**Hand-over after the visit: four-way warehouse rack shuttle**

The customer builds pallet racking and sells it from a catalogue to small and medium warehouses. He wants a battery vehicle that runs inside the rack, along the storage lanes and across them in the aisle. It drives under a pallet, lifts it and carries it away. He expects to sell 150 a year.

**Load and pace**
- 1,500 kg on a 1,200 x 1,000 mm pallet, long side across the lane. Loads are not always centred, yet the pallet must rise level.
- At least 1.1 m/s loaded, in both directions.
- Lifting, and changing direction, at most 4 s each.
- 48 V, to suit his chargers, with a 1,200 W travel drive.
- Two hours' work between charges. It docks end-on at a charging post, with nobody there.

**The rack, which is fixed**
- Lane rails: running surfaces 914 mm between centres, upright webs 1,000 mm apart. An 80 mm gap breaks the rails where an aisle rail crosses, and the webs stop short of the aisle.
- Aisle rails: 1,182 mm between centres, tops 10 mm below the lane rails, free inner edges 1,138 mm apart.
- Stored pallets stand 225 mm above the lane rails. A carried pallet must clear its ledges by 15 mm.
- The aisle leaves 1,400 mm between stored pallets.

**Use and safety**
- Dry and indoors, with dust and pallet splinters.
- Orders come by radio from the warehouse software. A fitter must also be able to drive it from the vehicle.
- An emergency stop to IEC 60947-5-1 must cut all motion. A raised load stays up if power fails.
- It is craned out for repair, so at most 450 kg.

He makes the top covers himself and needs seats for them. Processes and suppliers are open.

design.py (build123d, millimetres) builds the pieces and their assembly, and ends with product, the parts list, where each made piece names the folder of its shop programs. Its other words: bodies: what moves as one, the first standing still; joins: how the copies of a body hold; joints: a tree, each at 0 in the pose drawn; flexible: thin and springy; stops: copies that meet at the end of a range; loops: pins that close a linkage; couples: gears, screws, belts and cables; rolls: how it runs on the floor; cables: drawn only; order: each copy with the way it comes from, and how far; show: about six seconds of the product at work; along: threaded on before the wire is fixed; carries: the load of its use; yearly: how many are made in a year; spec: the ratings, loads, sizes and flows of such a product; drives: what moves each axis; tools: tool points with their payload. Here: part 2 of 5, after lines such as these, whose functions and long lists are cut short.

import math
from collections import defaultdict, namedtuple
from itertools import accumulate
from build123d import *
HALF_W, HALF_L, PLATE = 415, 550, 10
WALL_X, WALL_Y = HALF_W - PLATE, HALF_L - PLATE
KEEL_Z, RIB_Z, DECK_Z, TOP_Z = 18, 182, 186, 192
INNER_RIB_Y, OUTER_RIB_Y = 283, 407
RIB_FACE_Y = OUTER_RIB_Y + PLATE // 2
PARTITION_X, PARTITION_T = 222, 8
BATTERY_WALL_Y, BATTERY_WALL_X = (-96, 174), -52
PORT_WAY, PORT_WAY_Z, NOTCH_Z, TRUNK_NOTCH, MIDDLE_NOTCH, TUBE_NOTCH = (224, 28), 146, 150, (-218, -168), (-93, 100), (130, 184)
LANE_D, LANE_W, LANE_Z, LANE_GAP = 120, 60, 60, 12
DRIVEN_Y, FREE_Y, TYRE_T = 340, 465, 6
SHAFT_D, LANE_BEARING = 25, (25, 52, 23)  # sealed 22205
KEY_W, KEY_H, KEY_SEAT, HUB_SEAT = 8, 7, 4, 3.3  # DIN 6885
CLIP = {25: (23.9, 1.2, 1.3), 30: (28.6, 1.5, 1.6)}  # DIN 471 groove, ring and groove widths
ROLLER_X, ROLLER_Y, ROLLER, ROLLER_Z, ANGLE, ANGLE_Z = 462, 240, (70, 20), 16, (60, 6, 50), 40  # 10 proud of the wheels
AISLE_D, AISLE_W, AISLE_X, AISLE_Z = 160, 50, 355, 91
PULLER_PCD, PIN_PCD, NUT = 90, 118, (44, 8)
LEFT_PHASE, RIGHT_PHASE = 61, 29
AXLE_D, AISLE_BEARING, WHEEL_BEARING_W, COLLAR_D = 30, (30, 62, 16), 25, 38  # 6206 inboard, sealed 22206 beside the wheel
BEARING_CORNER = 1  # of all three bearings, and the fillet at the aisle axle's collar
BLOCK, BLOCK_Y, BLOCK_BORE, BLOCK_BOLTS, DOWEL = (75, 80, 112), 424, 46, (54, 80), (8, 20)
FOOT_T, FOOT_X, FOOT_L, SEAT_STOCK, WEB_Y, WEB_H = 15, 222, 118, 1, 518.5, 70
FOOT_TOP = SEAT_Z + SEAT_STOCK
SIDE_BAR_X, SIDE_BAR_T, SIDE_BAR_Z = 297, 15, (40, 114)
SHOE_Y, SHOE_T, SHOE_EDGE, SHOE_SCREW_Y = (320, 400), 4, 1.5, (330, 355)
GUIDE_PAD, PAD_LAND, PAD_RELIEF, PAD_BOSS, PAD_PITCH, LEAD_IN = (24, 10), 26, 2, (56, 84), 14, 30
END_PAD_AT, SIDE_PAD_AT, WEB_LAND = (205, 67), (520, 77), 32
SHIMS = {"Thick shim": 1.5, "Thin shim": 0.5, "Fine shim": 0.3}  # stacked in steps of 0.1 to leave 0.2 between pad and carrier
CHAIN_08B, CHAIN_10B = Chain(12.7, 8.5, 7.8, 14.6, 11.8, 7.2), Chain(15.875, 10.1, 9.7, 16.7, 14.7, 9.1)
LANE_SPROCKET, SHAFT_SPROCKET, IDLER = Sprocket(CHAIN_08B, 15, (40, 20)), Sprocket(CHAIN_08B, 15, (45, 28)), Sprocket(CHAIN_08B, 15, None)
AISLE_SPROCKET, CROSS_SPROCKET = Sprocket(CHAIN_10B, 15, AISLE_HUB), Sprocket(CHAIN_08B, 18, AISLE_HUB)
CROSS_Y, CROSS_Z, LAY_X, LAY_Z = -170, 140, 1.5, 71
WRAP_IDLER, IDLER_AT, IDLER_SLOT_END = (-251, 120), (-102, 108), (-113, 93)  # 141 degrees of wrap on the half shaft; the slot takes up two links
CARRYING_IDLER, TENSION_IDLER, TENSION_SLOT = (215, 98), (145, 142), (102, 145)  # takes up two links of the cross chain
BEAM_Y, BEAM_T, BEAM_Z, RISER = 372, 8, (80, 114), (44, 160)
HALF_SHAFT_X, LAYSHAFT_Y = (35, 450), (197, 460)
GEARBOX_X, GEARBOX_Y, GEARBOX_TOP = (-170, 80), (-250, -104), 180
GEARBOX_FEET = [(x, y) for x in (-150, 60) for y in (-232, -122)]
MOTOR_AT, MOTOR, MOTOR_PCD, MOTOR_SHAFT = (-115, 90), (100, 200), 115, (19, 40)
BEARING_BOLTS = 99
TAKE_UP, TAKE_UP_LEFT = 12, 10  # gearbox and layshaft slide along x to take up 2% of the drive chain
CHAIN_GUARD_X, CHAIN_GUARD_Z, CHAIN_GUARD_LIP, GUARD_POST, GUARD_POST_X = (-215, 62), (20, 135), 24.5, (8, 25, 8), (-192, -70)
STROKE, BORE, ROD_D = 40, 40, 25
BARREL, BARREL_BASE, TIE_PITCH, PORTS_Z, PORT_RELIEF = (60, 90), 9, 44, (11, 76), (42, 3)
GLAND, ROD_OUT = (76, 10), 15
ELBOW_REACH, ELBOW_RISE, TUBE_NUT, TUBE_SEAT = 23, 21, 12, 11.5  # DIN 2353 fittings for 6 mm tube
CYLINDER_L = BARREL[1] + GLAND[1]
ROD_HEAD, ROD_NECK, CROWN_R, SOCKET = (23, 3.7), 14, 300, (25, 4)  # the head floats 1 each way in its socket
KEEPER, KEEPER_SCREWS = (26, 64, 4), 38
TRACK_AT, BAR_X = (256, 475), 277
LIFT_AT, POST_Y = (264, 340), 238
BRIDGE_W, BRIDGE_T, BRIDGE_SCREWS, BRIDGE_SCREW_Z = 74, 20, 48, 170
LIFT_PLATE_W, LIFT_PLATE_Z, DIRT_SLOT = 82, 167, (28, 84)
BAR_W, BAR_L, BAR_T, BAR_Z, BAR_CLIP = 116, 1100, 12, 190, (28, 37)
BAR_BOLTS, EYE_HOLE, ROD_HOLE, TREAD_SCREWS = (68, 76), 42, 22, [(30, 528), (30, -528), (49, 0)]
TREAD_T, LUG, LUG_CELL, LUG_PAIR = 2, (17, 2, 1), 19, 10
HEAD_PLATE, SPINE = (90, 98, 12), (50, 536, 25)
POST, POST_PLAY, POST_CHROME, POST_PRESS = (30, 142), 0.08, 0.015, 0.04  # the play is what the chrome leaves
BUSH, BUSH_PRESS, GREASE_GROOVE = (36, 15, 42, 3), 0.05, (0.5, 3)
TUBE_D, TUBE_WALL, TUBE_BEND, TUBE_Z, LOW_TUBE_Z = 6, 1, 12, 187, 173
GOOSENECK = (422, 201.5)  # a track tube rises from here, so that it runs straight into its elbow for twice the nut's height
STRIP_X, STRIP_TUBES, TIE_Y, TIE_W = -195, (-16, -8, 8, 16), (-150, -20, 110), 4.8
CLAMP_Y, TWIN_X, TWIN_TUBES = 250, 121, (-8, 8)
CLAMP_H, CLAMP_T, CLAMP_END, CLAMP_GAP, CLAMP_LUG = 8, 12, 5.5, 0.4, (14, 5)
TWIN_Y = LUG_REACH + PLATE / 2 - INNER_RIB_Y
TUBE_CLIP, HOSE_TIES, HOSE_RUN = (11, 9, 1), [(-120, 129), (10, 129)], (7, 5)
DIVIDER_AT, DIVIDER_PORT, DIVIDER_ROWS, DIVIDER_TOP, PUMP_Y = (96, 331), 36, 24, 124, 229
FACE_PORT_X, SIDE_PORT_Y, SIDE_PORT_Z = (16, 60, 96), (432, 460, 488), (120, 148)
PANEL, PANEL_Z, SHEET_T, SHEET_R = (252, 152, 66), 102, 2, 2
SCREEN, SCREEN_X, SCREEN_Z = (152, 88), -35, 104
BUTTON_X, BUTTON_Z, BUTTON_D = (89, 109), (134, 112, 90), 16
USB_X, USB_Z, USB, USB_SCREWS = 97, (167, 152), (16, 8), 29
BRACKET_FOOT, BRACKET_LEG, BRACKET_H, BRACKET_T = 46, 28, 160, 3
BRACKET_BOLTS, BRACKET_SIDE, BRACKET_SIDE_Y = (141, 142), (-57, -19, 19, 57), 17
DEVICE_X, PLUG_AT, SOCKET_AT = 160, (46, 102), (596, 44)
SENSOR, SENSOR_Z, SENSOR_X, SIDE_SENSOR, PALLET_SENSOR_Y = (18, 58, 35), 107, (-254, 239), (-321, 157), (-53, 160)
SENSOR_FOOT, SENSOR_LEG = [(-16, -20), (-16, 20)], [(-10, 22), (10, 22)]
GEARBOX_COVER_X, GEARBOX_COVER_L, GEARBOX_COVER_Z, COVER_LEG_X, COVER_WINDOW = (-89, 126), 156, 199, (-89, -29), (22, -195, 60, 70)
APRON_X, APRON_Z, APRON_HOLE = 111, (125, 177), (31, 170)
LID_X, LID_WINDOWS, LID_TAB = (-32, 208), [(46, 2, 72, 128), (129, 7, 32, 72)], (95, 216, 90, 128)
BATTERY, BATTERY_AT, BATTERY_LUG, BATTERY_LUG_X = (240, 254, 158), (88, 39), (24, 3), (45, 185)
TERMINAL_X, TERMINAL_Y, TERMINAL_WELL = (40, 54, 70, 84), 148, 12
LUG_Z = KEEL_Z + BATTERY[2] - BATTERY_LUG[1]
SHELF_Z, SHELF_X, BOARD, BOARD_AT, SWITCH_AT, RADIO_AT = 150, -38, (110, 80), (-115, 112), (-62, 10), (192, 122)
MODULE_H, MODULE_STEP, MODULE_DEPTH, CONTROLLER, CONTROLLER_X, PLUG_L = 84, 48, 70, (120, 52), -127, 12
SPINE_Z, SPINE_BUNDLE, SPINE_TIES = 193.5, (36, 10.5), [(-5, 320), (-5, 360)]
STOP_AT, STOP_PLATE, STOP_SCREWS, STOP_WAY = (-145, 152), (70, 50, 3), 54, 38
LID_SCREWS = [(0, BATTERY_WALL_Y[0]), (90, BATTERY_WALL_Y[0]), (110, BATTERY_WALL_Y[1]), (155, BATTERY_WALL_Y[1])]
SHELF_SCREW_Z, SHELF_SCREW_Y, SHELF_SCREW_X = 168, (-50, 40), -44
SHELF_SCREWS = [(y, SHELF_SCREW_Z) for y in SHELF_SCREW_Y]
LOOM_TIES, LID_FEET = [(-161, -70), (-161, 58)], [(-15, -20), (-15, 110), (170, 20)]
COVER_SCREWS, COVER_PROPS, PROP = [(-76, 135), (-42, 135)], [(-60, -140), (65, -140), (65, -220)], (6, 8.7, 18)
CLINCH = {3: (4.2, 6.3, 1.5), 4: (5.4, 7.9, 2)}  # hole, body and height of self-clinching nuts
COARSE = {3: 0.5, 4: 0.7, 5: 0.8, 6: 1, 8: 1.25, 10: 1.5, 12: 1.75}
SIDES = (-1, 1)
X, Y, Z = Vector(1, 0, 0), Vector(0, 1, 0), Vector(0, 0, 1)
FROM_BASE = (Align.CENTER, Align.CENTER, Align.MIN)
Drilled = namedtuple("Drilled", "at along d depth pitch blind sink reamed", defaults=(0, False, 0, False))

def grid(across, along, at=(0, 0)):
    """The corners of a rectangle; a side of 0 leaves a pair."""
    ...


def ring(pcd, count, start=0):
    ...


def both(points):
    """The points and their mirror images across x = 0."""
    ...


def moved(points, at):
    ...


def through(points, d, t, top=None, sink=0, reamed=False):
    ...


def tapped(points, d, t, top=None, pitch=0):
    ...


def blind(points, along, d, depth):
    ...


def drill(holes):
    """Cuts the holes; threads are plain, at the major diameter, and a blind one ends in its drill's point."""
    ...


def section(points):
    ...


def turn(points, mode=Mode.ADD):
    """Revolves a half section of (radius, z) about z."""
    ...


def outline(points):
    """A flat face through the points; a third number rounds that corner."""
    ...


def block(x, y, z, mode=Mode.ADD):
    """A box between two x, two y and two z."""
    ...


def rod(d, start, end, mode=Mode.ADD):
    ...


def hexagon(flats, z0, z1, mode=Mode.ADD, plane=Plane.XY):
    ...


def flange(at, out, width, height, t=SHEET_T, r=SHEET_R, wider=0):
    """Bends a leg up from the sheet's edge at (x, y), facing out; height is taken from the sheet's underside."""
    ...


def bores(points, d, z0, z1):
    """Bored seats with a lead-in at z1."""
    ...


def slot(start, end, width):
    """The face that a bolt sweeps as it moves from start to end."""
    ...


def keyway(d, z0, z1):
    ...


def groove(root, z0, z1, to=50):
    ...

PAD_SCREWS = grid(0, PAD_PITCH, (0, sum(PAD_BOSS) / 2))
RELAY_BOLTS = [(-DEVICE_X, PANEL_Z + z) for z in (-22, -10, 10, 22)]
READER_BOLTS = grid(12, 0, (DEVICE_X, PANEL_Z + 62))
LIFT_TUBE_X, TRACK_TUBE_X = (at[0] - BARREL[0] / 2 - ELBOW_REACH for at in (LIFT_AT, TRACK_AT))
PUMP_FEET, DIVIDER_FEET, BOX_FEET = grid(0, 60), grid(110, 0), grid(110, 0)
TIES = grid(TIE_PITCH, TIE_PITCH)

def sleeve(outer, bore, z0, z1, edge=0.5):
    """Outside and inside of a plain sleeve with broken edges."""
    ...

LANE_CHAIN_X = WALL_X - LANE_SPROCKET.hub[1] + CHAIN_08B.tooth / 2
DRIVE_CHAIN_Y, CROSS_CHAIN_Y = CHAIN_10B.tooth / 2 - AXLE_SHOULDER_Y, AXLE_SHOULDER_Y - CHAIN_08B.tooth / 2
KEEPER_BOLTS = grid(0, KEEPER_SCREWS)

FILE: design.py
def make_cross_web():
    """The lands that slide on the guide pads are milled in the welded carrier."""
    height = (FOOT_TOP, FOOT_TOP + WEB_H)
    with BuildPart() as web:
        block((-SIDE_BAR_X - SIDE_BAR_T, SIDE_BAR_X + SIDE_BAR_T), height, (0, PLATE))
        for x in (-END_PAD_AT[0], END_PAD_AT[0]):
            block((x - WEB_LAND / 2, x + WEB_LAND / 2), height, (PLATE - SEAT_STOCK, PLATE), Mode.SUBTRACT)
    return web.part


def make_chain_beam():
    """One idler holds the cross chain's upper run level, the other is pushed down on it."""
    (z0, z1), (x, _), (wide, top) = BEAM_Z, TENSION_IDLER, RISER
    with BuildPart() as beam:
        with BuildSketch():
            add(outline([(-SIDE_BAR_X, z0), (SIDE_BAR_X, z0), (SIDE_BAR_X, z1), (x + wide / 2, z1, 10), (x + wide / 2, top, 10), (x - wide / 2, top, 10),
                         (x - wide / 2, z1, 10), (-SIDE_BAR_X, z1)]))
            add(slot(*((x, z) for z in TENSION_SLOT), 13), mode=Mode.SUBTRACT)
            with Locations(CARRYING_IDLER):
                Circle(6.5, mode=Mode.SUBTRACT)
        extrude(amount=BEAM_T)
    return beam.part


def lead_in(depth):
    """The length of a ramp of that depth."""
    return depth / math.tan(math.radians(LEAD_IN))


SHOE_SCREWS = [(0, y) for y in SHOE_SCREW_Y]
SHOE_HOLES = through(SHOE_SCREWS, 4.5, SHOE_T, sink=9)


def make_chain_shoe():
    """A chain's slack upper run rides on it, and not on the side bar."""
    half = SIDE_BAR_T / 2
    with BuildPart() as shoe:
        with BuildSketch(Plane.XZ.offset(-SHOE_Y[1])):
            add(outline(both([(half, 0), (half, SHOE_T - SHOE_EDGE), (half - lead_in(SHOE_EDGE), SHOE_T)])))
        extrude(amount=SHOE_Y[1] - SHOE_Y[0])
        drill(SHOE_HOLES)
    return shoe.part


PAD_ENDS = (-PAD_LAND / 2 - lead_in(PAD_RELIEF), PAD_BOSS[1])
PAD_WAIST = (-PAD_ENDS[0], PAD_BOSS[0] - lead_in(PAD_RELIEF))
GUIDE_PAD_HOLES = tapped(PAD_SCREWS, 5, GUIDE_PAD[1])


def make_guide_pad():
    """Only the short land touches the carrier, so a wall that leans does no harm; the boss stands above the carrier, where its screws are reached."""
    (wide, t), (low, high), waist = GUIDE_PAD, PAD_ENDS, GUIDE_PAD[1] - PAD_RELIEF
    with BuildPart() as pad:
        with BuildSketch(Plane.YZ):
            add(outline([(low, 0), (high, 0), (high, t), (PAD_BOSS[0], t), (PAD_WAIST[1], waist), (PAD_WAIST[0], waist), (PAD_LAND / 2, t), (-PAD_LAND / 2, t),
                         (low, waist)]))
        extrude(amount=wide / 2, both=True)
        drill(GUIDE_PAD_HOLES)
    return pad.part


def make_shim(name):
    """The pad's two screws pass through it; with them out, pad and shims lift out from above and the carrier stays in."""
    with BuildPart() as shim:
        with BuildSketch():
            with Locations((0, sum(PAD_ENDS) / 2)):
                RectangleRounded(GUIDE_PAD[0], PAD_ENDS[1] - PAD_ENDS[0], 2)
            with Locations(*PAD_SCREWS):
                Circle(2.75, mode=Mode.SUBTRACT)
        extrude(amount=SHIMS[name])
    return shim.part


# ---- Block cylinder: z runs from the barrel's base along the rod

PORT_HOLES = [Drilled((BARREL[0] / 2, 0, z), (-1, 0, 0), 10, (BARREL[0] - BORE) / 2 + 3, 1, True) for z in PORTS_Z]
PISTON_Z = (BARREL_BASE + 4, BARREL_BASE + 22)
ROD_END, GLAND_NOSE = CYLINDER_L + ROD_OUT, PISTON_Z[1] + STROKE
PISTON_R, ROD_R, SPIGOT_R = BORE / 2 - 0.25, ROD_D / 2 - 0.04, PORT_RELIEF[0] / 2 - 0.02
# Grooves: radius of the floor, from, to.
PISTON_GROOVE, GUIDE_GROOVE = (14.5, 16.5, 20.7), (18.5, 22.4, 28)
GLAND_GROOVE, ROD_GROOVE, WIPER_GROOVE = (18.5, 84.5, 88.5), (16, 88.5, 93.5), (15.5, 95.5, 99)
NECK_GROOVE = (ROD_NECK / 2, ROD_END - SOCKET[1] - KEEPER[2] - 0.5, ROD_END - ROD_HEAD[1])
PISTON_ROD_EDGE = [(10, BARREL_BASE), (10, PISTON_Z[0]), (PISTON_R - 0.5, PISTON_Z[0]), (PISTON_R, PISTON_Z[0] + 1), (PISTON_R, PISTON_Z[1] - 0.5),
                   (PISTON_R - 0.5, PISTON_Z[1]), (ROD_R, PISTON_Z[1]), (ROD_R, NECK_GROOVE[1] - 3), (ROD_HEAD[0] / 2, NECK_GROOVE[1]),
                   (ROD_HEAD[0] / 2, ROD_END - 1), (ROD_HEAD[0] / 2 - 1, ROD_END)]
GLAND_OUTSIDE = [(BORE / 2 - 1.5, GLAND_NOSE), (BORE / 2 - 1.5, BARREL[1] - 8.5), (SPIGOT_R - 0.5, BARREL[1] - 8.5), (SPIGOT_R, BARREL[1] - 7.5),
                 (SPIGOT_R, BARREL[1]), (GLAND[0] / 2, BARREL[1]), (GLAND[0] / 2, CYLINDER_L - 0.5), (GLAND[0] / 2 - 0.5, CYLINDER_L)]
GLAND_INSIDE = [*sleeve(0, ROD_D, GLAND_NOSE, CYLINDER_L)[1][:2], (ROD_D / 2, WIPER_GROOVE[1] + 1), (ROD_D / 2 + 1.5, WIPER_GROOVE[2]), (ROD_D / 2 + 1.5, CYLINDER_L)]
GLAND_HOLES = through(TIES, 9, GLAND[1], top=CYLINDER_L)
BARREL_INSIDE = [(BORE / 2, BARREL_BASE), (BORE / 2, GLAND_NOSE - PORT_RELIEF[1]), (PORT_RELIEF[0] / 2, GLAND_NOSE), (PORT_RELIEF[0] / 2, BARREL[1] - 1.5),
                 (PORT_RELIEF[0] / 2 + 0.5, BARREL[1])]


def make_barrel():
    """The rod side's port opens into a wider mouth, so no seal passes its edge; a cone leads the piston into the bore."""
    with BuildPart() as barrel:
        Box(BARREL[0], BARREL[0], BARREL[1], align=FROM_BASE)
        turn([(0, BARREL_BASE), *BARREL_INSIDE, (0, BARREL[1])], Mode.SUBTRACT)
        drill(through(TIES, 9, BARREL[1]) + PORT_HOLES)
    return barrel.part


def make_piston_rod():
    """The piston runs on its guide ring; the crowned head pushes and pulls, and takes no side load or moment."""
    with BuildPart() as piston:
        turn([(0, BARREL_BASE), *PISTON_ROD_EDGE, (0, ROD_END)])
        with Locations((0, 0, ROD_END - CROWN_R)):
            Sphere(CROWN_R, mode=Mode.INTERSECT)
        for cut in (PISTON_GROOVE, GUIDE_GROOVE, NECK_GROOVE):
            groove(*cut)
    return piston.part


def make_gland():
    with BuildPart() as gland:
        turn(GLAND_OUTSIDE + GLAND_INSIDE[::-1])
        groove(*GLAND_GROOVE)
        for cut in (ROD_GROOVE, WIPER_GROOVE):
            groove(*cut, to=1)
        drill(GLAND_HOLES)
    return gland.part


KEEPER_HOLES = tapped(KEEPER_BOLTS, 5, KEEPER[2])


def make_keeper():
    """It slides onto the rod's neck and shuts the head into its socket."""
    with BuildPart() as keeper:
        with BuildSketch():
            RectangleRounded(*KEEPER[:2], 4)
            add(slot((0, 0), (KEEPER[0], 0), ROD_NECK + 2), mode=Mode.SUBTRACT)
        extrude(amount=KEEPER[2])
        drill(KEEPER_HOLES)
    return keeper.part


# ---- Lifting bars

BAR_EDGE = both([(BAR_W / 2 - BAR_CLIP[0], -BAR_L / 2), (BAR_W / 2, BAR_CLIP[1] - BAR_L / 2), (BAR_W / 2, BAR_L / 2 - BAR_CLIP[1]),
                 (BAR_W / 2 - BAR_CLIP[0], BAR_L / 2)])
BAR_SCREWS = [p for s in SIDES for p in grid(*BAR_BOLTS, (0, s * LIFT_AT[1]))]
BAR_OPENINGS = [*(((TRACK_AT[0] - BAR_X, s * TRACK_AT[1]), EYE_HOLE) for s in SIDES), *(((0, s * LIFT_AT[1]), ROD_HOLE) for s in SIDES)]
LIFT_LINE = LIFT_AT[0] - BAR_X
POSTS = grid(0, 2 * POST_Y, (LIFT_LINE, 0))
BAR_HOLES = [*through(BAR_SCREWS + POSTS, 9, BAR_T, sink=18), *(h._replace(sink=5.4) for h in tapped(both(TREAD_SCREWS), 4, BAR_T))]


def make_lifting_bar():
    with BuildPart() as bar:
        with BuildSketch():
            Polygon(*BAR_EDGE, align=None)
            for at, d in BAR_OPENINGS:
                with Locations(at):
                    Circle(d / 2, mode=Mode.SUBTRACT)
        extrude(amount=BAR_T)
        drill(BAR_HOLES)
    return bar.part


TREAD_OPENINGS = BAR_OPENINGS + [(at, 19) for at in BAR_SCREWS]
TREAD_HOLES = through(both(TREAD_SCREWS), 6.2, TREAD_T, sink=9)


def lugs():
    """(x, y, angle) of each raised lug: pairs that lie crosswise to their neighbours, clear of the holes."""
    found, rows = [], int((BAR_L / 2 - 20) // LUG_CELL)
    for j in range(-rows, rows + 1):
        for i in (i for i in range(-2, 3) if (i + j) % 2 == 0):
            angle = 45 if j % 2 else -45
            way = Vector(1, 0).rotate(Axis.Z, angle)
            for s in SIDES:
                at = Vector(i * LUG_CELL, j * LUG_CELL) + Z.cross(way) * s * LUG_PAIR / 2
                spots = [at + way * k * LUG[0] / 2 for k in (-1, -0.5, 0, 0.5, 1)]
                clear = all((p - Vector(c)).length > d / 2 + 6 for p in spots for c, d in TREAD_OPENINGS + [(h.at[:2], h.sink) for h in TREAD_HOLES])
                if clear and all((abs(p.X) - BAR_W / 2) / BAR_CLIP[0] + (abs(p.Y) - BAR_L / 2) / BAR_CLIP[1] < -1.3 for p in spots):
                    found.append((round(at.X, 2), round(at.Y, 2), angle))
    return found


def make_chequer_plate():
    length, width, high = LUG
    lug = Solid.extrude_taper(Face.make_rect(length + 2 * high, width + 2 * high), Z * high, 45)
    with BuildPart() as plate:
        with BuildSketch():
            Polygon(*BAR_EDGE, align=None)
            for at, d in TREAD_OPENINGS:
                with Locations(at):
                    Circle(d / 2, mode=Mode.SUBTRACT)
        extrude(amount=TREAD_T)
        drill(TREAD_HOLES)
        for z, mode in ((TREAD_T, Mode.ADD), (0, Mode.SUBTRACT)):
            add([Location((x, y, z), angle) * lug for x, y, angle in lugs()], mode=mode, clean=False)
    return plate.part


def make_spine():
    """Welded under the bar, and then bored for the posts."""
    with BuildPart() as spine:
        Box(*SPINE, align=FROM_BASE)
        bores(grid(0, 2 * POST_Y), POST[0], 0, SPINE[2])
    return spine.part


HEAD_PLATE_HOLES = [*tapped(grid(*BAR_BOLTS), 8, HEAD_PLATE[2]), *(Drilled((LIFT_LINE, y, 0), (0, 0, 1), 5.5, HEAD_PLATE[2], sink=11.4) for _, y in KEEPER_BOLTS)]


def make_head_plate():
    """Drawn face down."""
    with BuildPart() as plate:
        with BuildSketch():
            RectangleRounded(*HEAD_PLATE[:2], 6)
        extrude(amount=HEAD_PLATE[2])
        bores([(LIFT_LINE, 0)], SOCKET[0], HEAD_PLATE[2] - SOCKET[1], HEAD_PLATE[2])
        drill(HEAD_PLATE_HOLES)
    return plate.part


POST_R, POST_SEAT_R, POST_SEAT_Z = (POST[0] - POST_PLAY) / 2 - POST_CHROME, (POST[0] + POST_PRESS) / 2, POST[1] - SPINE[2]
POST_EDGE = [(POST_R - 1, 0), (POST_R, 1), (POST_R, POST_SEAT_Z - 1), (POST_SEAT_R, POST_SEAT_Z), (POST_SEAT_R, POST[1] - 1), (POST_SEAT_R - 1, POST[1])]
POST_HOLES = blind([(0, 0, POST[1])], (0, 0, -1), 8, 16)


def make_guide_post():
    with BuildPart() as post:
        turn([(0, 0), *POST_EDGE, (0, POST[1])])
        drill(POST_HOLES)
    return post.part


BUSH_R = (BUSH[0] + BUSH_PRESS) / 2
BUSH_OUTSIDE = [(BUSH_R - 0.5, -BUSH[1]), (BUSH_R, 1 - BUSH[1]), (BUSH_R, 0), (BUSH[2] / 2, 0), (BUSH[2] / 2, BUSH[3])]
BUSH_INSIDE = sleeve(0, POST[0], -BUSH[1], BUSH[3])[1]
BUSH_GROOVE = (POST[0] / 2 + GREASE_GROOVE[0], *((BUSH[3] - BUSH[1] + s * GREASE_GROOVE[1]) / 2 for s in SIDES))


def make_post_bush():
    """Bored to size in the frame, after it is pressed in; its groove is packed with grease."""
    with BuildPart() as bush:
        turn(BUSH_OUTSIDE + BUSH_INSIDE[::-1])
        groove(*BUSH_GROOVE, to=1)
    return bush.part


# ---- Tubes from the flow dividers to the cylinders

def tube_route(name):
    """Corners of a tube's centre line; both ends point down into their fittings, and tubes that cross lie on two levels."""
    (job, at_end, at_side), dy = name.split(), DIVIDER_AT[1] + DIVIDER_ROWS / 2
    sx, sy = (-1 if at_side == "left" else 1), (-1 if at_end == "front" else 1)
    port = [s * DIVIDER_AT[0] + k * DIVIDER_PORT for s in SIDES for k in (-1.5, -0.5, 0.5, 1.5)]
    strip, twin = [STRIP_X + x for x in STRIP_TUBES], [TWIN_Y + y for y in TWIN_TUBES]
    low, high = {"lift rear left": ([(port[0], dy)], []),
                 "lift front left": ([], [(port[1], dy), (strip[0], dy)]),
                 "lift front right": ([(port[2], dy), (port[2], 272)], [(strip[3], 272), (strip[3], twin[1]), (176, twin[1]), (176, -304)]),
                 "lift rear right": ([(port[3], dy), (-10, 366), (180, 366)], []),
                 "track rear left": ([], [(port[4], dy), (-50, dy), (-TRACK_TUBE_X, 380)]),
                 "track front left": ([], [(port[5], dy), (port[5], 307), (strip[1], 307)]),
                 "track front right": ([], [(port[6], dy), (port[6], 297), (strip[2], 297), (strip[2], twin[0]), (160, twin[0]), (160, -318),
                                            (TRACK_TUBE_X, -385)]),
                 "track rear right": ([], [(port[7], dy), (TRACK_TUBE_X, 375)])}[name]
    run = [*((*p, LOW_TUBE_Z) for p in low), *((*p, TUBE_Z) for p in high)]
    if job == "lift":
        run.append((sx * LIFT_TUBE_X, sy * LIFT_AT[1], run[-1][2]))
        port_z = LIFT_PLATE_Z - CYLINDER_L + PORTS_Z[0]
    else:
        run += [(sx * TRACK_TUBE_X, sy * GOOSENECK[0], TUBE_Z), (sx * TRACK_TUBE_X, sy * TRACK_AT[1], GOOSENECK[1])]
        port_z = RIB_Z - BRIDGE_T - PORTS_Z[0]
    return [(*run[0][:2], DIVIDER_TOP - TUBE_SEAT), *run, (*run[-1][:2], port_z + ELBOW_RISE - TUBE_SEAT)]


def make_tube(name):
    route = tube_route(name)
    with BuildPart() as tube:
        with BuildLine() as path:
            FilletPolyline(*route, radius=TUBE_BEND)
        with BuildSketch(Plane(route[0])):
            Circle(TUBE_D / 2)
            Circle(TUBE_D / 2 - TUBE_WALL, mode=Mode.SUBTRACT)
        sweep(path=path.wire())
    return tube.part


CLAMP_HOLES = [Drilled((0, CLAMP_H, CLAMP_T / 2), (0, -1, 0), 4.5, CLAMP_H - CLAMP_GAP / 2, sink=9)]


def make_clamp_half(tubes):
    """One screw draws two halves onto the tubes; a gap stays between them."""
    half = tubes[-1] + CLAMP_END
    with BuildPart() as jaw:
        with BuildSketch():
            add(outline(both([(half, CLAMP_GAP / 2), (half, CLAMP_H, 1.5)])))
            with Locations(*[(x, 0) for x in tubes]):
                Circle(TUBE_D / 2, mode=Mode.SUBTRACT)
        extrude(amount=CLAMP_T)
        drill(CLAMP_HOLES)
    return jaw.part


# ---- Sheet metal

BEND = SHEET_T + SHEET_R


def on_panel(x, z):
    """A point of the front, in the flat of the panel case, which is drawn face down."""
    return -x, z - PANEL_Z


PANEL_HOLES = [Drilled((s * PANEL[0] / 2, z, PANEL[2] - BRACKET_SIDE_Y), (-s, 0, 0), CLINCH[4][0], SHEET_T) for s in SIDES for z in BRACKET_SIDE]


def make_panel_case():
    w, h, deep = PANEL[0] - 2 * BEND, PANEL[1] - 2 * BEND, PANEL[2] - 0.5
    with BuildPart() as case:
        with BuildSketch():
            Rectangle(w, h)
            with Locations(on_panel(SCREEN_X, SCREEN_Z)):
                RectangleRounded(*SCREEN, 1.5, mode=Mode.SUBTRACT)
            with Locations(*[on_panel(x, z) for x in BUTTON_X for z in BUTTON_Z]):
                Circle(BUTTON_D / 2 + 0.1, mode=Mode.SUBTRACT)
            with Locations(*[on_panel(USB_X, z) for z in USB_Z]):
                RectangleRounded(*USB, 1, mode=Mode.SUBTRACT)
                with GridLocations(USB_SCREWS, 0, 2, 1):
                    Circle(1.7, mode=Mode.SUBTRACT)
        extrude(amount=SHEET_T)
        for s in SIDES:
            flange((s * w / 2, 0), X * s, h, deep, wider=SHEET_R - 0.5)
            flange((0, s * h / 2), Y * s, w, deep, wider=BEND)
        socket = (SOCKET_AT[1] - PANEL_Z, HALF_L + PANEL[2] - SOCKET_AT[0])
        rod(16.2, (-PANEL[0] / 2, *socket), (SHEET_T - PANEL[0] / 2, *socket), Mode.SUBTRACT)
        drill(PANEL_HOLES)
    return case.part


def make_panel_bracket():
    """Drawn from the corner between the wall and the panel's side."""
    bend, side = 2 * BRACKET_T, PANEL[0] / 2
    with BuildPart() as bracket:
        with BuildSketch():
            add(outline([(bend, -BRACKET_H / 2), (BRACKET_FOOT, -BRACKET_H / 2, 2), (BRACKET_FOOT, BRACKET_H / 2, 2), (bend, BRACKET_H / 2)]))
            with Locations(*grid(0, BRACKET_BOLTS[1], (BRACKET_BOLTS[0] - side, 0))):
                Circle(3.3, mode=Mode.SUBTRACT)
            with Locations(*{(abs(x) - side, s * (z - PANEL_Z)) for x, z in RELAY_BOLTS + READER_BOLTS for s in SIDES}):
                Circle(1.75, mode=Mode.SUBTRACT)
        extrude(amount=BRACKET_T)
        flange((bend, 0), -X, PANEL[1] - 16, BRACKET_LEG, BRACKET_T, BRACKET_T)
        for y in BRACKET_SIDE:
            rod(4.5, (0, y, BRACKET_SIDE_Y), (BRACKET_T, y, BRACKET_SIDE_Y), Mode.SUBTRACT)
    return bracket.part


def make_sensor_bracket():
    half = SENSOR[1] / 2 - 2
    with BuildPart() as bracket:
        with BuildSketch():
            add(outline([(-BEND, -half), (-BEND, half), (-24, half, 3), (-24, -half, 3)]))
            with Locations(*SENSOR_FOOT):
                Circle(2.25, mode=Mode.SUBTRACT)
        extrude(amount=SHEET_T)
        flange((-BEND, 0), X, 2 * half, SENSOR[2] - 2)
        for y, z in SENSOR_LEG:
            rod(4.5, (-SHEET_T, y, z), (0, y, z), Mode.SUBTRACT)
    return bracket.part


COVER_Y = PLATE / 2 - INNER_RIB_Y
GEARBOX_COVER_HOLES = [Drilled((x, -COVER_Y, GEARBOX_COVER_Z - z), (0, -1, 0), CLINCH[4][0], SHEET_T) for x, z in COVER_SCREWS]
GEARBOX_COVER_HOLES += [Drilled((APRON_HOLE[0], -COVER_Y, GEARBOX_COVER_Z - APRON_HOLE[1]), (0, -1, 0), 6, SHEET_T)]
GEARBOX_COVER_HOLES += through([(x, -y) for x, y in COVER_PROPS], PROP[1], SHEET_T)


def make_gearbox_cover():
    """Drawn face down."""
    (x0, x1), edge = GEARBOX_COVER_X, -COVER_Y - BEND
    with BuildPart() as cover:
        with BuildSketch():
            add(outline([(x0, -COVER_Y - GEARBOX_COVER_L, 2), (x1, -COVER_Y - GEARBOX_COVER_L, 2), (x1, edge, 2), (x0, edge)]))
            with Locations((COVER_WINDOW[0], -COVER_WINDOW[1])):
                RectangleRounded(*COVER_WINDOW[2:], 2, mode=Mode.SUBTRACT)
        extrude(amount=SHEET_T)
        flange((sum(COVER_LEG_X) / 2, edge), Y, COVER_LEG_X[1] - COVER_LEG_X[0], GEARBOX_COVER_Z - APRON_Z[0])
        block((COVER_LEG_X[1], APRON_X), (-COVER_Y - SHEET_T, -COVER_Y), [GEARBOX_COVER_Z - z for z in APRON_Z])
        drill(GEARBOX_COVER_HOLES)
    return cover.part


PLUG_BOLTS, RADIO_BOLTS = grid(0, 19, (PLUG_AT[0] + 27, PLUG_AT[1])), grid(0, 30)
LID_HOLES = through(PLUG_BOLTS, CLINCH[3][0], SHEET_T)


def make_battery_lid():
    (x0, x1), (tab0, tab1, tab_y, rear) = LID_X, LID_TAB
    front, back = BATTERY_WALL_Y[0] - 8, BATTERY_WALL_Y[1] + 8
    with BuildPart() as lid:
        with BuildSketch():
            add(outline([(x0, front, 2), (x1, front, 2), (x1, -57, 2), (x1 - 16, -57, 2), (x1 - 16, tab_y, 2), (tab1, tab_y, 2), (tab1, back, 2),
                         (tab0, back, 2), (tab0, rear, 2), (x0, rear, 2)]))
            for x, y, w, h in LID_WINDOWS:
                with Locations((x, y)):
                    RectangleRounded(w, h, 2, mode=Mode.SUBTRACT)
            with Locations(*LID_SCREWS, *moved(RADIO_BOLTS, RADIO_AT)):
                Circle(2.5, mode=Mode.SUBTRACT)
        extrude(amount=SHEET_T)
        drill(LID_HOLES)
    return lid.part


def make_stop_plate():
    """Thin enough for the button's nut; its hole and notch are those of IEC 60947-5-1."""
    with BuildPart() as plate:
        with BuildSketch():
            RectangleRounded(*STOP_PLATE[:2], 4)
            Circle(11.15, mode=Mode.SUBTRACT)
            Rectangle(3.2, 13, align=(Align.CENTER, Align.MIN), mode=Mode.SUBTRACT)
            with Locations(*grid(STOP_SCREWS, 0)):
                Circle(2.25, mode=Mode.SUBTRACT)
        extrude(amount=STOP_PLATE[2])
    return plate.part


BOARD_BOLTS, SWITCH_BOLTS = grid(BOARD[0] - 10, BOARD[1] - 10), grid(0, 60)
SHELF_HOLES = through(moved(BOARD_BOLTS, BOARD_AT), 4.2, SHEET_T) + through(LOOM_TIES, CLINCH[4][0], SHEET_T)
SHELF_Y = [y - s * PARTITION_T / 2 for s, y in zip(SIDES, BATTERY_WALL_Y)]

def make_board_shelf():
    x0, y0, y1 = BEND - PARTITION_X, SHELF_Y[0] + BEND, SHELF_Y[1] - BEND
    with BuildPart() as shelf:
        with BuildSketch():
            add(outline([(x0, y0), (SHELF_X, y0), (SHELF_X, y1), (x0, y1)]))
            with Locations(*moved(SWITCH_BOLTS, SWITCH_AT)):
                Circle(2.25, mode=Mode.SUBTRACT)
        extrude(amount=SHEET_T)
        flange((x0, (y0 + y1) / 2), -X, y1 - y0, 28)
        for s, y, face in zip(SIDES, (y0, y1), SHELF_Y):
            flange((SHELF_X - 15, y), Y * s, 30, 28)
            rod(6, (SHELF_SCREW_X, face, SHELF_SCREW_Z - SHELF_Z), (SHELF_SCREW_X, face - s * SHEET_T, SHELF_SCREW_Z - SHELF_Z), Mode.SUBTRACT)
        for y, z in SHELF_SCREWS:
            rod(6, (-PARTITION_X, y, z - SHELF_Z), (SHEET_T - PARTITION_X, y, z - SHELF_Z), Mode.SUBTRACT)
        drill(SHELF_HOLES)
    return shelf.part


BOARD_T, INPUT_TERMINAL_X, VALVE_TERMINAL_X = 1.6, -28, (-33, -13)


def make_valve_board():
    with BuildPart() as board:
        with BuildSketch():
            Rectangle(*BOARD)
            with Locations(*BOARD_BOLTS):
                Circle(1.6, mode=Mode.SUBTRACT)
        extrude(amount=BOARD_T)
    return board.part


# ---- Standard parts

CAP_HEAD = {3: (5.5, 2.5), 4: (7, 3), 5: (8.5, 4), 6: (10, 5), 8: (13, 6), 10: (16, 8)}
BUTTON_HEAD = {3: (5.7, 1.65, 2), 4: (7.6, 2.2, 2.5), 5: (9.5, 2.75, 3), 8: (14, 4.4, 5)}
WASHER = {8: (8.4, 16, 1.6), 10: (10.5, 20, 2), 12: (13, 24, 2.5)}
SUNK_KEY = {4: 2.5, 5: 3, 6: 4, 8: 5}


def shank(d, length):
    return [(0, -length), (d / 2 - 0.1 * d, -length), (d / 2, 0.1 * d - length)]


def make_cap_screw(d, length):
    head, key = CAP_HEAD[d]
    with BuildPart() as screw:
        turn([*shank(d, length), (d / 2, 0), (head / 2, 0), (head / 2, 0.9 * d), (head / 2 - 0.1 * d, d), (0, d)])
        hexagon(key, 0.45 * d, d, Mode.SUBTRACT)
    return screw.part


def make_button_screw(d, length):
    head, high, key = BUTTON_HEAD[d]
    with BuildPart() as screw:
        turn([*shank(d, length), (d / 2, 0), (head / 2, 0), (head / 2, 0.15 * high), (0.4 * head, 0.65 * high), (0.25 * head, high), (0, high)])
        hexagon(key, 0.35 * high, high, Mode.SUBTRACT)
    return screw.part


def make_sunk_screw(d, length):
    with BuildPart() as screw:
        turn([*shank(d, length), (d / 2, -0.62 * d), (1.12 * d, 0), (0, 0)])
        hexagon(SUNK_KEY[d], -0.44 * d, 0, Mode.SUBTRACT)
    return screw.part


def make_hex_bolt(d, length):
    flats, high = {8: (13, 5.3), 10: (16, 6.4), 12: (18, 7.5)}[d]
    with BuildPart() as bolt:
        turn([*shank(d, length), (d / 2, 0), (0, 0)])
        hexagon(flats, 0, high)
    return bolt.part


def make_set_screw():
    with BuildPart() as screw:
        turn([*shank(6, 6), (3, 0), (0, 0)])
        hexagon(3, -2.3, 0, Mode.SUBTRACT)
    return screw.part


def make_nut(d, flats, high):
    with BuildPart() as nut:
        hexagon(flats, 0, high)
        rod(d, (0, 0, 0), (0, 0, high), Mode.SUBTRACT)
    return nut.part


def make_ring(bore, outer, high):
    with BuildPart() as collar:
        turn([(bore / 2, 0), (outer / 2, 0), (outer / 2, high), (bore / 2, high)])
    return collar.part


def make_clinch_nut(d):
    neck, body, high = CLINCH[d]
    with BuildPart() as nut:
        turn([(d / 2, -0.9), (neck / 2, -0.9), (neck / 2, 0), (body / 2, 0), (body / 2, high), (d / 2, high)])
    return nut.part


def make_lock_nut(d, flats, steel, high):
    with BuildPart() as nut:
        hexagon(flats, 0, steel)
        turn([(0, steel), (0.47 * flats, steel), (0.4 * flats, high), (0, high)])
        rod(d, (0, 0, 0), (0, 0, high), Mode.SUBTRACT)
    return nut.part


def make_dowel():
    with BuildPart() as dowel:
        turn([(0, 0), *sleeve(DOWEL[0], 0, 0, DOWEL[1], 0.8)[0], (0, DOWEL[1])])
    return dowel.part


def make_foot():
    with BuildPart() as foot:
        turn([(0, -6), (8.4, -6), (10, 0), (0, 0)])
    return foot.part


LINING, LIP, SHORT_TRIM, LONG_TRIM, RIGHT_LEADS_X = 1.5, 3, 28, 50, 183


def make_grommet(opening, t=PLATE):
    """A rubber U section round an opening in a plate that lies about z = 0."""
    edge = opening.face().outer_wire()
    inner, outer = edge.offset_2d(-LINING), edge.offset_2d(LIP)
    with BuildPart() as grommet:
        extrude(Face(outer, [inner]), t / 2 + LINING, both=True)
        extrude(Face(edge.offset_2d(2 * LIP), [edge]), t / 2, both=True, mode=Mode.SUBTRACT)
    return grommet.part


def make_edge_trim(length, t=PLATE):
    with BuildPart() as trim:
        block((-length / 2, length / 2), (-t / 2 - LINING, t / 2 + LINING), (-2 * LIP, LINING))
        block((-length, length), (-t / 2, t / 2), (-2 * LIP, 0), Mode.SUBTRACT)
    return trim.part


SADDLE_REACH, STRAP_T = 10.6, 1.4  # from a saddle's screw to its bundle


def make_saddle(wide, floor, high):
    """A saddle with its strap drawn up round a bundle."""
    with BuildPart() as tie:
        block((-SADDLE_REACH - wide - STRAP_T, STRAP_T - SADDLE_REACH), (-6, 6), (0, floor + high + STRAP_T))
        block((-SADDLE_REACH, 6), (-6, 6), (0, SHEET_T))
        block((-SADDLE_REACH - wide, -SADDLE_REACH), (-6, 6), (floor, floor + high), Mode.SUBTRACT)
        drill(through([(0, 0)], 4.5, SHEET_T))
    return tie.part


def make_tie(held):
    """A cable tie drawn up round that section."""
    edge = held.face().outer_wire()
    with BuildPart() as tie:
        extrude(Face(edge.offset_2d(1), [edge]), TIE_W / 2, both=True)
    return tie.part


def make_cable_tie():
    """It binds the four tubes that run forward."""
    return make_tie(SlotCenterToCenter(STRIP_TUBES[-1] - STRIP_TUBES[0], TUBE_D))


def make_saddle_tie():
    """It holds the four tubes down in their saddle, and passes under the lug."""
    half = STRIP_TUBES[-1] + CLAMP_END
    return make_tie(outline(both([(half, -CLAMP_H - CLAMP_LUG[1]), (half, -CLAMP_GAP / 2), (STRIP_TUBES[-1] + 1, TUBE_D / 2)])))


def make_bundle_tie():
    return make_tie(RectangleRounded(*SPINE_BUNDLE, 3))


CLIP_RISE = TUBE_Z - RIB_Z
CLIP_ENDS = [(-TUBE_CLIP[0], s * TUBE_CLIP[1] / 2, CLIP_RISE) for s in SIDES]


def make_tube_clip():
    """DIN 3016: a band round the tube, which lies along y, and its doubled tab."""
    reach, wide, t = TUBE_CLIP
    with BuildPart() as clip:
        rod(2 * CLIP_RISE, *CLIP_ENDS)
        block((-reach, wide / 2), (-wide / 2, wide / 2), (0, t))
        rod(2 * CLIP_RISE - t, *CLIP_ENDS, Mode.SUBTRACT)
        drill(through([(0, 0)], 4.3, t))
    return clip.part


def make_clip_liner():
    with BuildPart() as liner:
        rod(2 * CLIP_RISE - TUBE_CLIP[2], *CLIP_ENDS)
        rod(TUBE_D, *CLIP_ENDS, Mode.SUBTRACT)
    return liner.part


GUARD_POST_HOLES = [Drilled((0, 0, GUARD_POST[1]), (0, 0, -1), 5, 10, COARSE[5])]


def make_guard_post():
    flats, length, stud = GUARD_POST
    with BuildPart() as post:
        hexagon(flats, 0, length)
        turn([*shank(5, stud), (2.5, 0), (0, 0)])
        drill(GUARD_POST_HOLES)
    return post.part


def make_bearing_ring(bore, outer, width):
    with BuildPart() as race:
        outside, inside = sleeve(outer, bore, 0, width, BEARING_CORNER)
        turn(outside + inside[::-1])
    return race.part


def make_gland_seal():
    with BuildPart() as seal:
        Torus(GLAND_GROOVE[0] + 1.5, 1.5)
    return seal.part


def make_piston_seal():
    root, z0, z1 = PISTON_GROOVE
    with BuildPart() as seal:
        turn([(root, z0 + 0.2), (PISTON_R - 1, z0 + 0.2), (BORE / 2 + 0.7, z0 + 1.6), (BORE / 2 + 0.7, z1 - 1.6), (PISTON_R - 1, z1 - 0.2), (root, z1 - 0.2)])
    return seal.part


def make_guide_ring():
    root, z0, z1 = GUIDE_GROOVE
    with BuildPart() as band:
        turn([(root, z0 + 0.1), (BORE / 2 - 0.02, z0 + 0.1), (BORE / 2 - 0.02, z1 - 0.1), (root, z1 - 0.1)])
        block((-BORE, 0), (-1, 1), (z0, z1), Mode.SUBTRACT)
    return band.part


def make_rod_seal():
    """Its lips face the oil."""
    (root, z0, z1), r = ROD_GROOVE, ROD_D / 2
    with BuildPart() as seal:
        turn([(r - 0.5, z0 + 0.5), (r + 0.8, z0 + 0.5), ((r + root) / 2, z0 + 2), (root - 1, z0 + 0.5), (root, z0 + 0.5), (root, z1), (r + 0.1, z1)])
    return seal.part


def make_wiper():
    (root, z0, z1), r = WIPER_GROOVE, ROD_D / 2
    with BuildPart() as wiper:
        turn([(r + 0.3, z0), (root, z0), (root, z1), (r + 1.4, z1), (r + 0.2, CYLINDER_L + 1.5), (r - 0.4, CYLINDER_L + 1.5), (r + 0.3, z1)])
    return wiper.part


def make_circlip(d):
    root, t, _ = CLIP[d]
    with BuildPart() as clip:
        turn([(root / 2, -t), (d / 2 + 3, -t), (d / 2 + 3, 0), (root / 2, 0)])
        block((-d, 0), (-2, 2), (-t, 0), Mode.SUBTRACT)
    return clip.part


def make_key(length):
    with BuildPart() as key:
        with BuildSketch(Plane((0, 0, 0), x_dir=Z, z_dir=X)):
            SlotOverall(length, KEY_W)
        extrude(amount=KEY_H)
    return key.part


def make_wheel_nut():
    outside = sleeve(NUT[0], AXLE_D, 0, NUT[1], 1)[0]
    with BuildPart() as nut:
        turn(outside + [(AXLE_D / 2, NUT[1]), (AXLE_D / 2, 0)])
        drill(through(ring(37, 4, 45), 3.5, 5, top=NUT[1]))
    return nut.part


def pitch_radius(sprocket):
    return sprocket.chain.pitch / 2 / math.sin(math.pi / sprocket.teeth)


def teeth(sprocket):
    """The toothed disc, with a gap on +x."""
    chain, r = sprocket.chain, pitch_radius(sprocket)
    seat = chain.roller / 2 + 0.15
    with BuildSketch() as disc:
        Circle(r + chain.roller / 4)
        with PolarLocations(r + 0.15, sprocket.teeth):
            Circle(seat, mode=Mode.SUBTRACT)
            Polygon(*[(u * seat, v * seat) for u, v in ((-0.45, -0.88), (0.9, -1.65), (0.9, 1.65), (-0.45, 0.88))], align=None, mode=Mode.SUBTRACT)
    extrude(disc.sketch, chain.tooth / 2, both=True)


def sprocket_holes(sprocket):
    d, length = sprocket.hub
    return [Drilled((0, d / 2, length / 2), (0, -1, 0), 6, (d - SHAFT_D) / 2 + 1, 1)]


def make_sprocket(kind):
    (d, length), side = kind.hub, kind.chain.tooth / 2
    end = length - side
    with BuildPart() as sprocket:
        teeth(kind)
        turn([(0, 0), (d / 2, 0), (d / 2, end - 1), (16.5, end - 1), (16.5, end), (0, end)])
        turn([(0, -side), *sleeve(0, SHAFT_D, -side, end)[1], (0, end)], Mode.SUBTRACT)
        keyway(SHAFT_D, -side, end)
        drill(sprocket_holes(kind))
    return sprocket.part


def make_idler():
    with BuildPart() as idler:
        teeth(IDLER)
        rod(30.1, (0, 0, -CHAIN_08B.tooth), (0, 0, CHAIN_08B.tooth), Mode.SUBTRACT)
    return idler.part


WALL_REACH, BEAM_REACH = WALL_X - LANE_CHAIN_X, CROSS_CHAIN_Y - BEAM_Y - BEAM_T


def idler_holes(reach):
    return tapped([(0, 0)], 12, reach + 6, top=reach)


def make_idler_hub(reach):
    side = CHAIN_08B.tooth / 2 + 0.1
    with BuildPart() as hub:
        turn([(0, -6), (18, -6), (18, -side), (15, -side), (15, side), (18, side), (18, reach), (0, reach)])
        drill(idler_holes(reach))
    return hub.part


def chain_run(wheels, phase=0):
    """Pins of a chain that goes anticlockwise round (x, y, 1, sprocket) and past (x, y, -1, sprocket), and the angle of a gap on each wheel; phase is the first's."""
    pitch, count = wheels[0][3].chain.pitch, len(wheels)
    radii, steps = [pitch_radius(w[3]) for w in wheels], [2 * math.pi / w[3].teeth for w in wheels]
    ways, spans = [], []
    for (x0, y0, s0, w0), (x1, y1, s1, w1) in zip(wheels, wheels[1:] + wheels[:1]):
        apart = math.hypot(x1 - x0, y1 - y0)
        lean = math.asin((s0 * pitch_radius(w0) - s1 * pitch_radius(w1)) / apart)
        ways.append(math.atan2(y1 - y0, x1 - x0) + lean)
        spans.append(apart * math.cos(lean) / pitch)
    wraps = [(w[2] * (ways[k] - ways[k - 1])) % (2 * math.pi) / steps[k] for k, w in enumerate(wheels)]
    links = round(sum(spans) + sum(wraps))
    stretch = sum(spans) / (links - sum(wraps))
    starts = [0, *accumulate(w + s / stretch for w, s in zip(wraps, spans))]
    first = (math.radians(phase) - ways[-1] + math.pi / 2) / steps[0] % 1
    pins, phases = [], {}
    for n in range(links):
        k = max(k for k in range(count) if starts[k] <= first + n)
        (x, y, s, _), gone = wheels[k], first + n - starts[k]
        entry, beyond = ways[k - 1] - s * math.pi / 2, max(gone - wraps[k], 0) * pitch * stretch
        angle = entry + s * min(gone, wraps[k]) * steps[k]
        pins.append((x + radii[k] * math.cos(angle) + beyond * math.cos(ways[k]), y + radii[k] * math.sin(angle) + beyond * math.sin(ways[k])))
        phases.setdefault(k, math.degrees(entry + s * gone * steps[k]))
    return pins, [phases[k] for k in range(count)]


LANE_PINS, LANE_PHASES = chain_run([*((s * DRIVEN_Y, LANE_Z, 1, LANE_SPROCKET) for s in SIDES), (*IDLER_AT, -1, IDLER), (CROSS_Y, CROSS_Z, 1, SHAFT_SPROCKET),
                                    (*WRAP_IDLER, -1, IDLER)])
DRIVE_PINS, DRIVE_PHASES = chain_run([(-AISLE_X, AISLE_Z, 1, AISLE_SPROCKET), (LAY_X, LAY_Z, 1, AISLE_SPROCKET)], LEFT_PHASE)
CROSS_PINS, CROSS_PHASES = chain_run([*((s * AISLE_X, AISLE_Z, 1, CROSS_SPROCKET) for s in SIDES), (*CARRYING_IDLER, 1, IDLER), (*TENSION_IDLER, -1, IDLER)],
                                     LEFT_PHASE)


def make_chain(size, pins):
    """ISO 606: waisted link plates on both sides of the rollers."""
    spots, sides = [Vector(p) for p in pins], []
    for s in SIDES:
        edge = []
        for before, at, after in zip(spots[-1:] + spots, spots, spots[1:] + spots[:1]):
            edge += [at + Z.cross(after - before).normalized() * s * size.plate / 2, (at + after) / 2 + Z.cross(after - at).normalized() * s * (size.roller + 0.1) / 2]
        sides.append(Wire.make_polygon(edge))
    with BuildPart() as chain:
        plates = [Solid.extrude(Face(sides[0], [sides[1]]).moved(Pos(Z=s * size.inside / 2)), Z * s * (size.outside - size.inside) / 2) for s in SIDES]
        add(plates + [Solid.make_cylinder(size.roller / 2, size.inside, Plane((*pin, -size.inside / 2))) for pin in pins], clean=False)
    return chain.part


FLANGE_BEARING_T, FLANGE_EAR_R = 15, 15.5


def make_flange_bearing():
    with BuildPart() as housing:
        with BuildSketch():
            Polygon(*both([(12, -31.8), (55, -14), (55, 14), (12, 31.8)]), align=None)
            with GridLocations(BEARING_BOLTS, 0, 2, 1):
                Circle(FLANGE_EAR_R)
        extrude(amount=FLANGE_BEARING_T)
        rod(70, (0, 0, 0), (0, 0, 27))
        turn([(0, 0), (20, 0), (20, 4.9), (26.05, 4.9), (26.05, 22.1), (20, 22.1), (20, 27), (0, 27)], Mode.SUBTRACT)
        drill(through(grid(BEARING_BOLTS, 0), 11, FLANGE_BEARING_T))
    return housing.part


INSERT_HOLES = [Drilled((0, 17, 30), (0, -1, 0), 6, 5.5, 1)]


def make_bearing_insert():
    with BuildPart() as insert:
        turn([(SHAFT_D / 2, 2), (17, 2), (17, 5), (26, 5), (26, 22), (17, 22), (17, 34), (SHAFT_D / 2, 34)])
        drill(INSERT_HOLES)
    return insert.part


STUD_L = 47


def make_roller_stud():
    with BuildPart() as stud:
        turn([(0, -2), (14, -2), (14, -0.1), (10, -0.1), (10, ROLLER[1] + 0.1), (14, ROLLER[1] + 0.1), (14, ANGLE_Z - ROLLER_Z), (6, ANGLE_Z - ROLLER_Z),
              (6, STUD_L), (0, STUD_L)])
    return stud.part


def make_guide_roller():
    with BuildPart() as roller:
        turn(sleeve(ROLLER[0], 0, 0, ROLLER[1], 2)[0] + [(10.05, ROLLER[1]), (10.05, 0)])
    return roller.part


# ---- Bought units

MOTOR_BOLTS = ring(MOTOR_PCD, 4, 45)
GEARBOX_HOLES = [*blind([(*p, KEEL_Z) for p in GEARBOX_FEET], (0, 0, 1), 8, 18),
                 *blind([(MOTOR_AT[0] + x, GEARBOX_Y[1], MOTOR_AT[1] + z) for x, z in MOTOR_BOLTS], (0, -1, 0), 8, 16)]
WORM_D, WORM_WHEEL_D, PINION_D, GEAR_D, GEAR_W, HOLLOW_D = 28, 71, 59, 79, 20, 40
SPUR_X, BEVEL, COUNTERSHAFT = -60, (26, 38, 48), (25, -90)  # the mitre gears' faces lie between the first two distances from their apex


def mitre_gear(gap=0):
    """Half section of a mitre gear whose apex lies at z = 0, or of the room round it."""
    toe, heel, back = BEVEL
    return [(0, toe - gap), (toe - 0.1 + gap, toe - gap), (heel - 0.1 + 2 * gap, heel), (heel - 0.1 + 2 * gap, back + gap), (0, back + gap)]


APEX = (LAY_X, CROSS_Y, LAY_Z)


def make_gearbox():
    """A worm turns the lane output; a spur pair and a mitre pair lead on to the aisle output."""
    (x0, x1), (y0, y1), (mx, mz) = GEARBOX_X, GEARBOX_Y, MOTOR_AT
    with BuildPart() as case:
        block(GEARBOX_X, GEARBOX_Y, (KEEL_Z, GEARBOX_TOP))
        chamfer(case.edges().filter_by(Axis.X).group_by(Axis.Z)[-1], 24)
        for d, x, wide, z in ((HOLLOW_D, (x0 + x1) / 2, x1 - x0, CROSS_Z), (WORM_WHEEL_D, mx, GEAR_W, CROSS_Z), (PINION_D, SPUR_X, GEAR_W, CROSS_Z),
                              (GEAR_D, SPUR_X, GEAR_W, LAY_Z), (COUNTERSHAFT[0], SPUR_X, 2 * (SPUR_X - COUNTERSHAFT[1]), LAY_Z)):
            rod(d + 0.1, (x - wide / 2 - 0.05, CROSS_Y, z), (x + wide / 2 + 0.05, CROSS_Y, z), Mode.SUBTRACT)
        rod(HOLLOW_D + 0.1, (LAY_X, y0, LAY_Z), (LAY_X, CROSS_Y - BEVEL[1], LAY_Z), Mode.SUBTRACT)
        add([Plane(APEX, z_dir=axis).location * Solid.revolve(section(mitre_gear(0.3)), 360, Axis.Z) for axis in (-X, -Y)], mode=Mode.SUBTRACT)
        rod(WORM_D + 0.1, (mx, y1 - 4.95, mz), (mx, y1 - 100.05, mz), Mode.SUBTRACT)
        rod(WORM_D - 3, (mx, y1, mz), (mx, y1 - 5, mz), Mode.SUBTRACT)
        rod(95, (mx, y1, mz), (mx, y1 - 4, mz), Mode.SUBTRACT)
        drill(GEARBOX_HOLES)
    return case.part


def make_gearbox_input():
    with BuildPart() as worm:
        rod(WORM_D, (0, 0, 5), (0, 0, 100))
        rod(MOTOR_SHAFT[0], (0, 0, 5), (0, 0, MOTOR_SHAFT[1] + 2), Mode.SUBTRACT)
        block((0, 12.3), (-3, 3), (5, MOTOR_SHAFT[1] + 2), Mode.SUBTRACT)
    return worm.part


def make_lane_output():
    z0, z1 = GEARBOX_X[0] - 2, GEARBOX_X[1] + 2
    with BuildPart() as hollow:
        rod(HOLLOW_D, (0, 0, z0), (0, 0, z1))
        for d, z in ((WORM_WHEEL_D, MOTOR_AT[0]), (PINION_D, SPUR_X)):
            rod(d, (0, 0, z - GEAR_W / 2), (0, 0, z + GEAR_W / 2))
        for end, stop in ((z0, TAKE_UP - HALF_SHAFT_X[0]), (z1, HALF_SHAFT_X[0] - TAKE_UP)):
            rod(SHAFT_D, (0, 0, end), (0, 0, stop), Mode.SUBTRACT)
            keyway(SHAFT_D, end, stop)
    return hollow.part


def make_countershaft():
    with BuildPart() as counter:
        turn(mitre_gear())
        rod(COUNTERSHAFT[0], (0, 0, BEVEL[1]), (0, 0, LAY_X - COUNTERSHAFT[1]))
        rod(GEAR_D, (0, 0, LAY_X - SPUR_X - GEAR_W / 2), (0, 0, LAY_X - SPUR_X + GEAR_W / 2))
    return counter.part


def make_aisle_output():
    end = CROSS_Y - GEARBOX_Y[0] + 2
    with BuildPart() as hollow:
        turn(mitre_gear())
        rod(HOLLOW_D, (0, 0, BEVEL[1]), (0, 0, end))
        rod(SHAFT_D, (0, 0, 0), (0, 0, end), Mode.SUBTRACT)
        keyway(SHAFT_D, 0, end)
    return hollow.part


def make_motor():
    """The shaft points along +z from the flange's face."""
    side, length = MOTOR
    with BuildPart() as stator:
        with BuildSketch():
            RectangleRounded(side, side, 6)
        extrude(amount=-12)
        with BuildSketch():
            Rectangle(side, side)
            with Locations(*MOTOR_BOLTS):
                Rectangle(22, 22, mode=Mode.SUBTRACT)
        extrude(amount=35 - length)
        rod(84, (0, 0, -length), (0, 0, 0))
        rod(94.9, (0, 0, 0), (0, 0, 3))
        for z in (-140, -180):
            rod(20, (0, 0, z), (-62, 0, z))
        turn([(0, -120.05), (26.05, -120.05), (26.05, -19.95), (9.55, -19.95), (9.55, 3), (0, 3)], Mode.SUBTRACT)
        drill(through(MOTOR_BOLTS, 9, 12, top=0))
    return stator.part


def make_motor_rotor():
    d, out = MOTOR_SHAFT
    with BuildPart() as rotor:
        turn([(0, -120), (26, -120), (26, -20), (d / 2, -20), (d / 2, out), (0, out)])
        block((0, 12), (-3, 3), (8, out - 3))
    return rotor.part


def underside(points, d):
    return blind([(*p, 0) for p in points], (0, 0, 1), d, 2 * d + 1)


def plugs(points, out, d=11, length=PLUG_L):
    """Round sockets, each with the keyed plug of its lead in it."""
    socket = Solid.revolve(section([(0, -1), (d / 2, -1), (d / 2, length / 3), (d / 2 - 1, length / 3), (d / 2 - 1, length), (0, length)]), 360, Axis.Z)
    keyed = socket.fuse(Solid.make_box(1.5, 2, length / 2, Plane((d / 2 - 1.5, -1, length / 3))))
    add([Plane(p, z_dir=out).location * keyed for p in points])


def make_case(size, feet, sockets, out):
    with BuildPart() as case:
        with BuildSketch():
            RectangleRounded(*size[:2], 3)
        extrude(amount=size[2])
        plugs(sockets, out)
        drill(underside(feet, 4))
    return case.part


SWITCH, SWITCH_SOCKETS, RADIO, RADIO_SOCKET = (36, 90, 26), [(-18, -20, 13), (-18, 10, 13)], (46, 50, 14), (0, 25, 7)


BATTERY_BOLTS = [(x, y) for x in BATTERY_LUG_X for y in BATTERY_WALL_Y]


def make_battery():
    """It stands on the floor, is screwed down by four lugs, and lifts out by the sunk handle."""
    top, (x, y, _, _) = KEEL_Z + BATTERY[2], LID_WINDOWS[0]
    with BuildPart() as pack:
        with BuildSketch(Plane.XY.offset(KEEL_Z)), Locations(BATTERY_AT):
            RectangleRounded(*BATTERY[:2], 3)
        extrude(amount=BATTERY[2])
        block((x - 34, x + 34), (y - 55, y + 55), (top - 30, top), Mode.SUBTRACT)
        block((x - 8, x + 8), (y - 55, y + 55), (top - 8, top))
        for u, v in BATTERY_BOLTS:
            block((u - BATTERY_LUG[0] / 2, u + BATTERY_LUG[0] / 2), (v - 9, v + 9), (LUG_Z, top))
        block((TERMINAL_X[0] - 10, TERMINAL_X[-1] + 10), (TERMINAL_Y - 14, TERMINAL_Y + 14), (top - TERMINAL_WELL, top), Mode.SUBTRACT)
        plugs([(u, TERMINAL_Y, top - TERMINAL_WELL) for u in TERMINAL_X], Z, 12, 8)
        drill(through(BATTERY_BOLTS, 5.5, BATTERY_LUG[1], top=top))
    return pack.part


SERVO_DRIVE, CONVERTER = (150, 64, 120), (140, 64, 40)
SERVO_SOCKETS = {"supply": (-8, 102, 16), "motor": (12, 92, 16), "encoder": (25, 104, 11), "bus": (-24, 105, 11), "stop": (-24, 88, 11)}  # y, z, size
CONVERTER_SOCKETS = {"in": (7, 20, 12), "out": (-18, 20, 12)}


def make_finned_case(size, sockets, s):
    length, wide, high = size
    with BuildPart() as case:
        Box(*size, align=FROM_BASE)
        with Locations((0, 0, high - 8)), GridLocations(10, 0, int(length / 10) - 1, 1):
            Box(6, wide, 8, align=FROM_BASE, mode=Mode.SUBTRACT)
        for y, z, d in sockets.values():
            plugs([(s * length / 2, y, z)], X * s, d)
        drill(underside(BOX_FEET, 5))
    return case.part


def make_power_pack():
    with BuildPart() as pack:
        block((-30, 30), (-45, 45), (0, 100))
        rod(88, (-165, 0, 50), (-30, 0, 50))
        rod(90, (30, 0, 50), (170, 0, 50))
        rod(24, (140, 0, 50), (140, 0, 110))
        block((-150, -110), (-18, 18), (50, 108))
        plugs([(-130, 0, 108)], Z, 20)
        for x in (-15, 15):
            hexagon(14, 100, 116, plane=Plane((x, 0, 0)))
        drill(underside(PUMP_FEET, 8))
    return pack.part


DIVIDER_INLET_Z = 118


def make_flow_divider():
    """Each section has a relief valve, which lets the others finish their stroke, and after it a counterbalance valve, which holds and lowers its cylinder."""
    top, row = DIVIDER_TOP - KEEL_Z, DIVIDER_ROWS / 2
    with BuildPart() as divider:
        Box(4 * DIVIDER_PORT, 4 * row, top - 22, align=FROM_BASE)
        for x in (k * DIVIDER_PORT for k in (-1.5, -0.5, 0.5, 1.5)):
            hexagon(14, top - 22, top, plane=Plane((x, row, 0)))
            rod(TUBE_D, (x, row, top - TUBE_SEAT), (x, row, top), Mode.SUBTRACT)
            for flats, z in ((13, 28), (19, 62)):
                hexagon(flats, 0, 12, plane=Plane((x, -2 * row, z), z_dir=-Y))
        for x in (-DIVIDER_PORT, 0, DIVIDER_PORT):  # the inlet between the two ends of the pilot gallery, one of them capped
            hexagon(14, top - 22, DIVIDER_INLET_Z - KEEL_Z, plane=Plane((x, -row, 0)))
        drill(underside(DIVIDER_FEET, 5))
    return divider.part


FACE_PORTS = [Drilled((x, RIB_FACE_Y, PORT_WAY_Z), (0, 1, 0), 10, 10, 1) for x in (s * x for s in SIDES for x in FACE_PORT_X)]
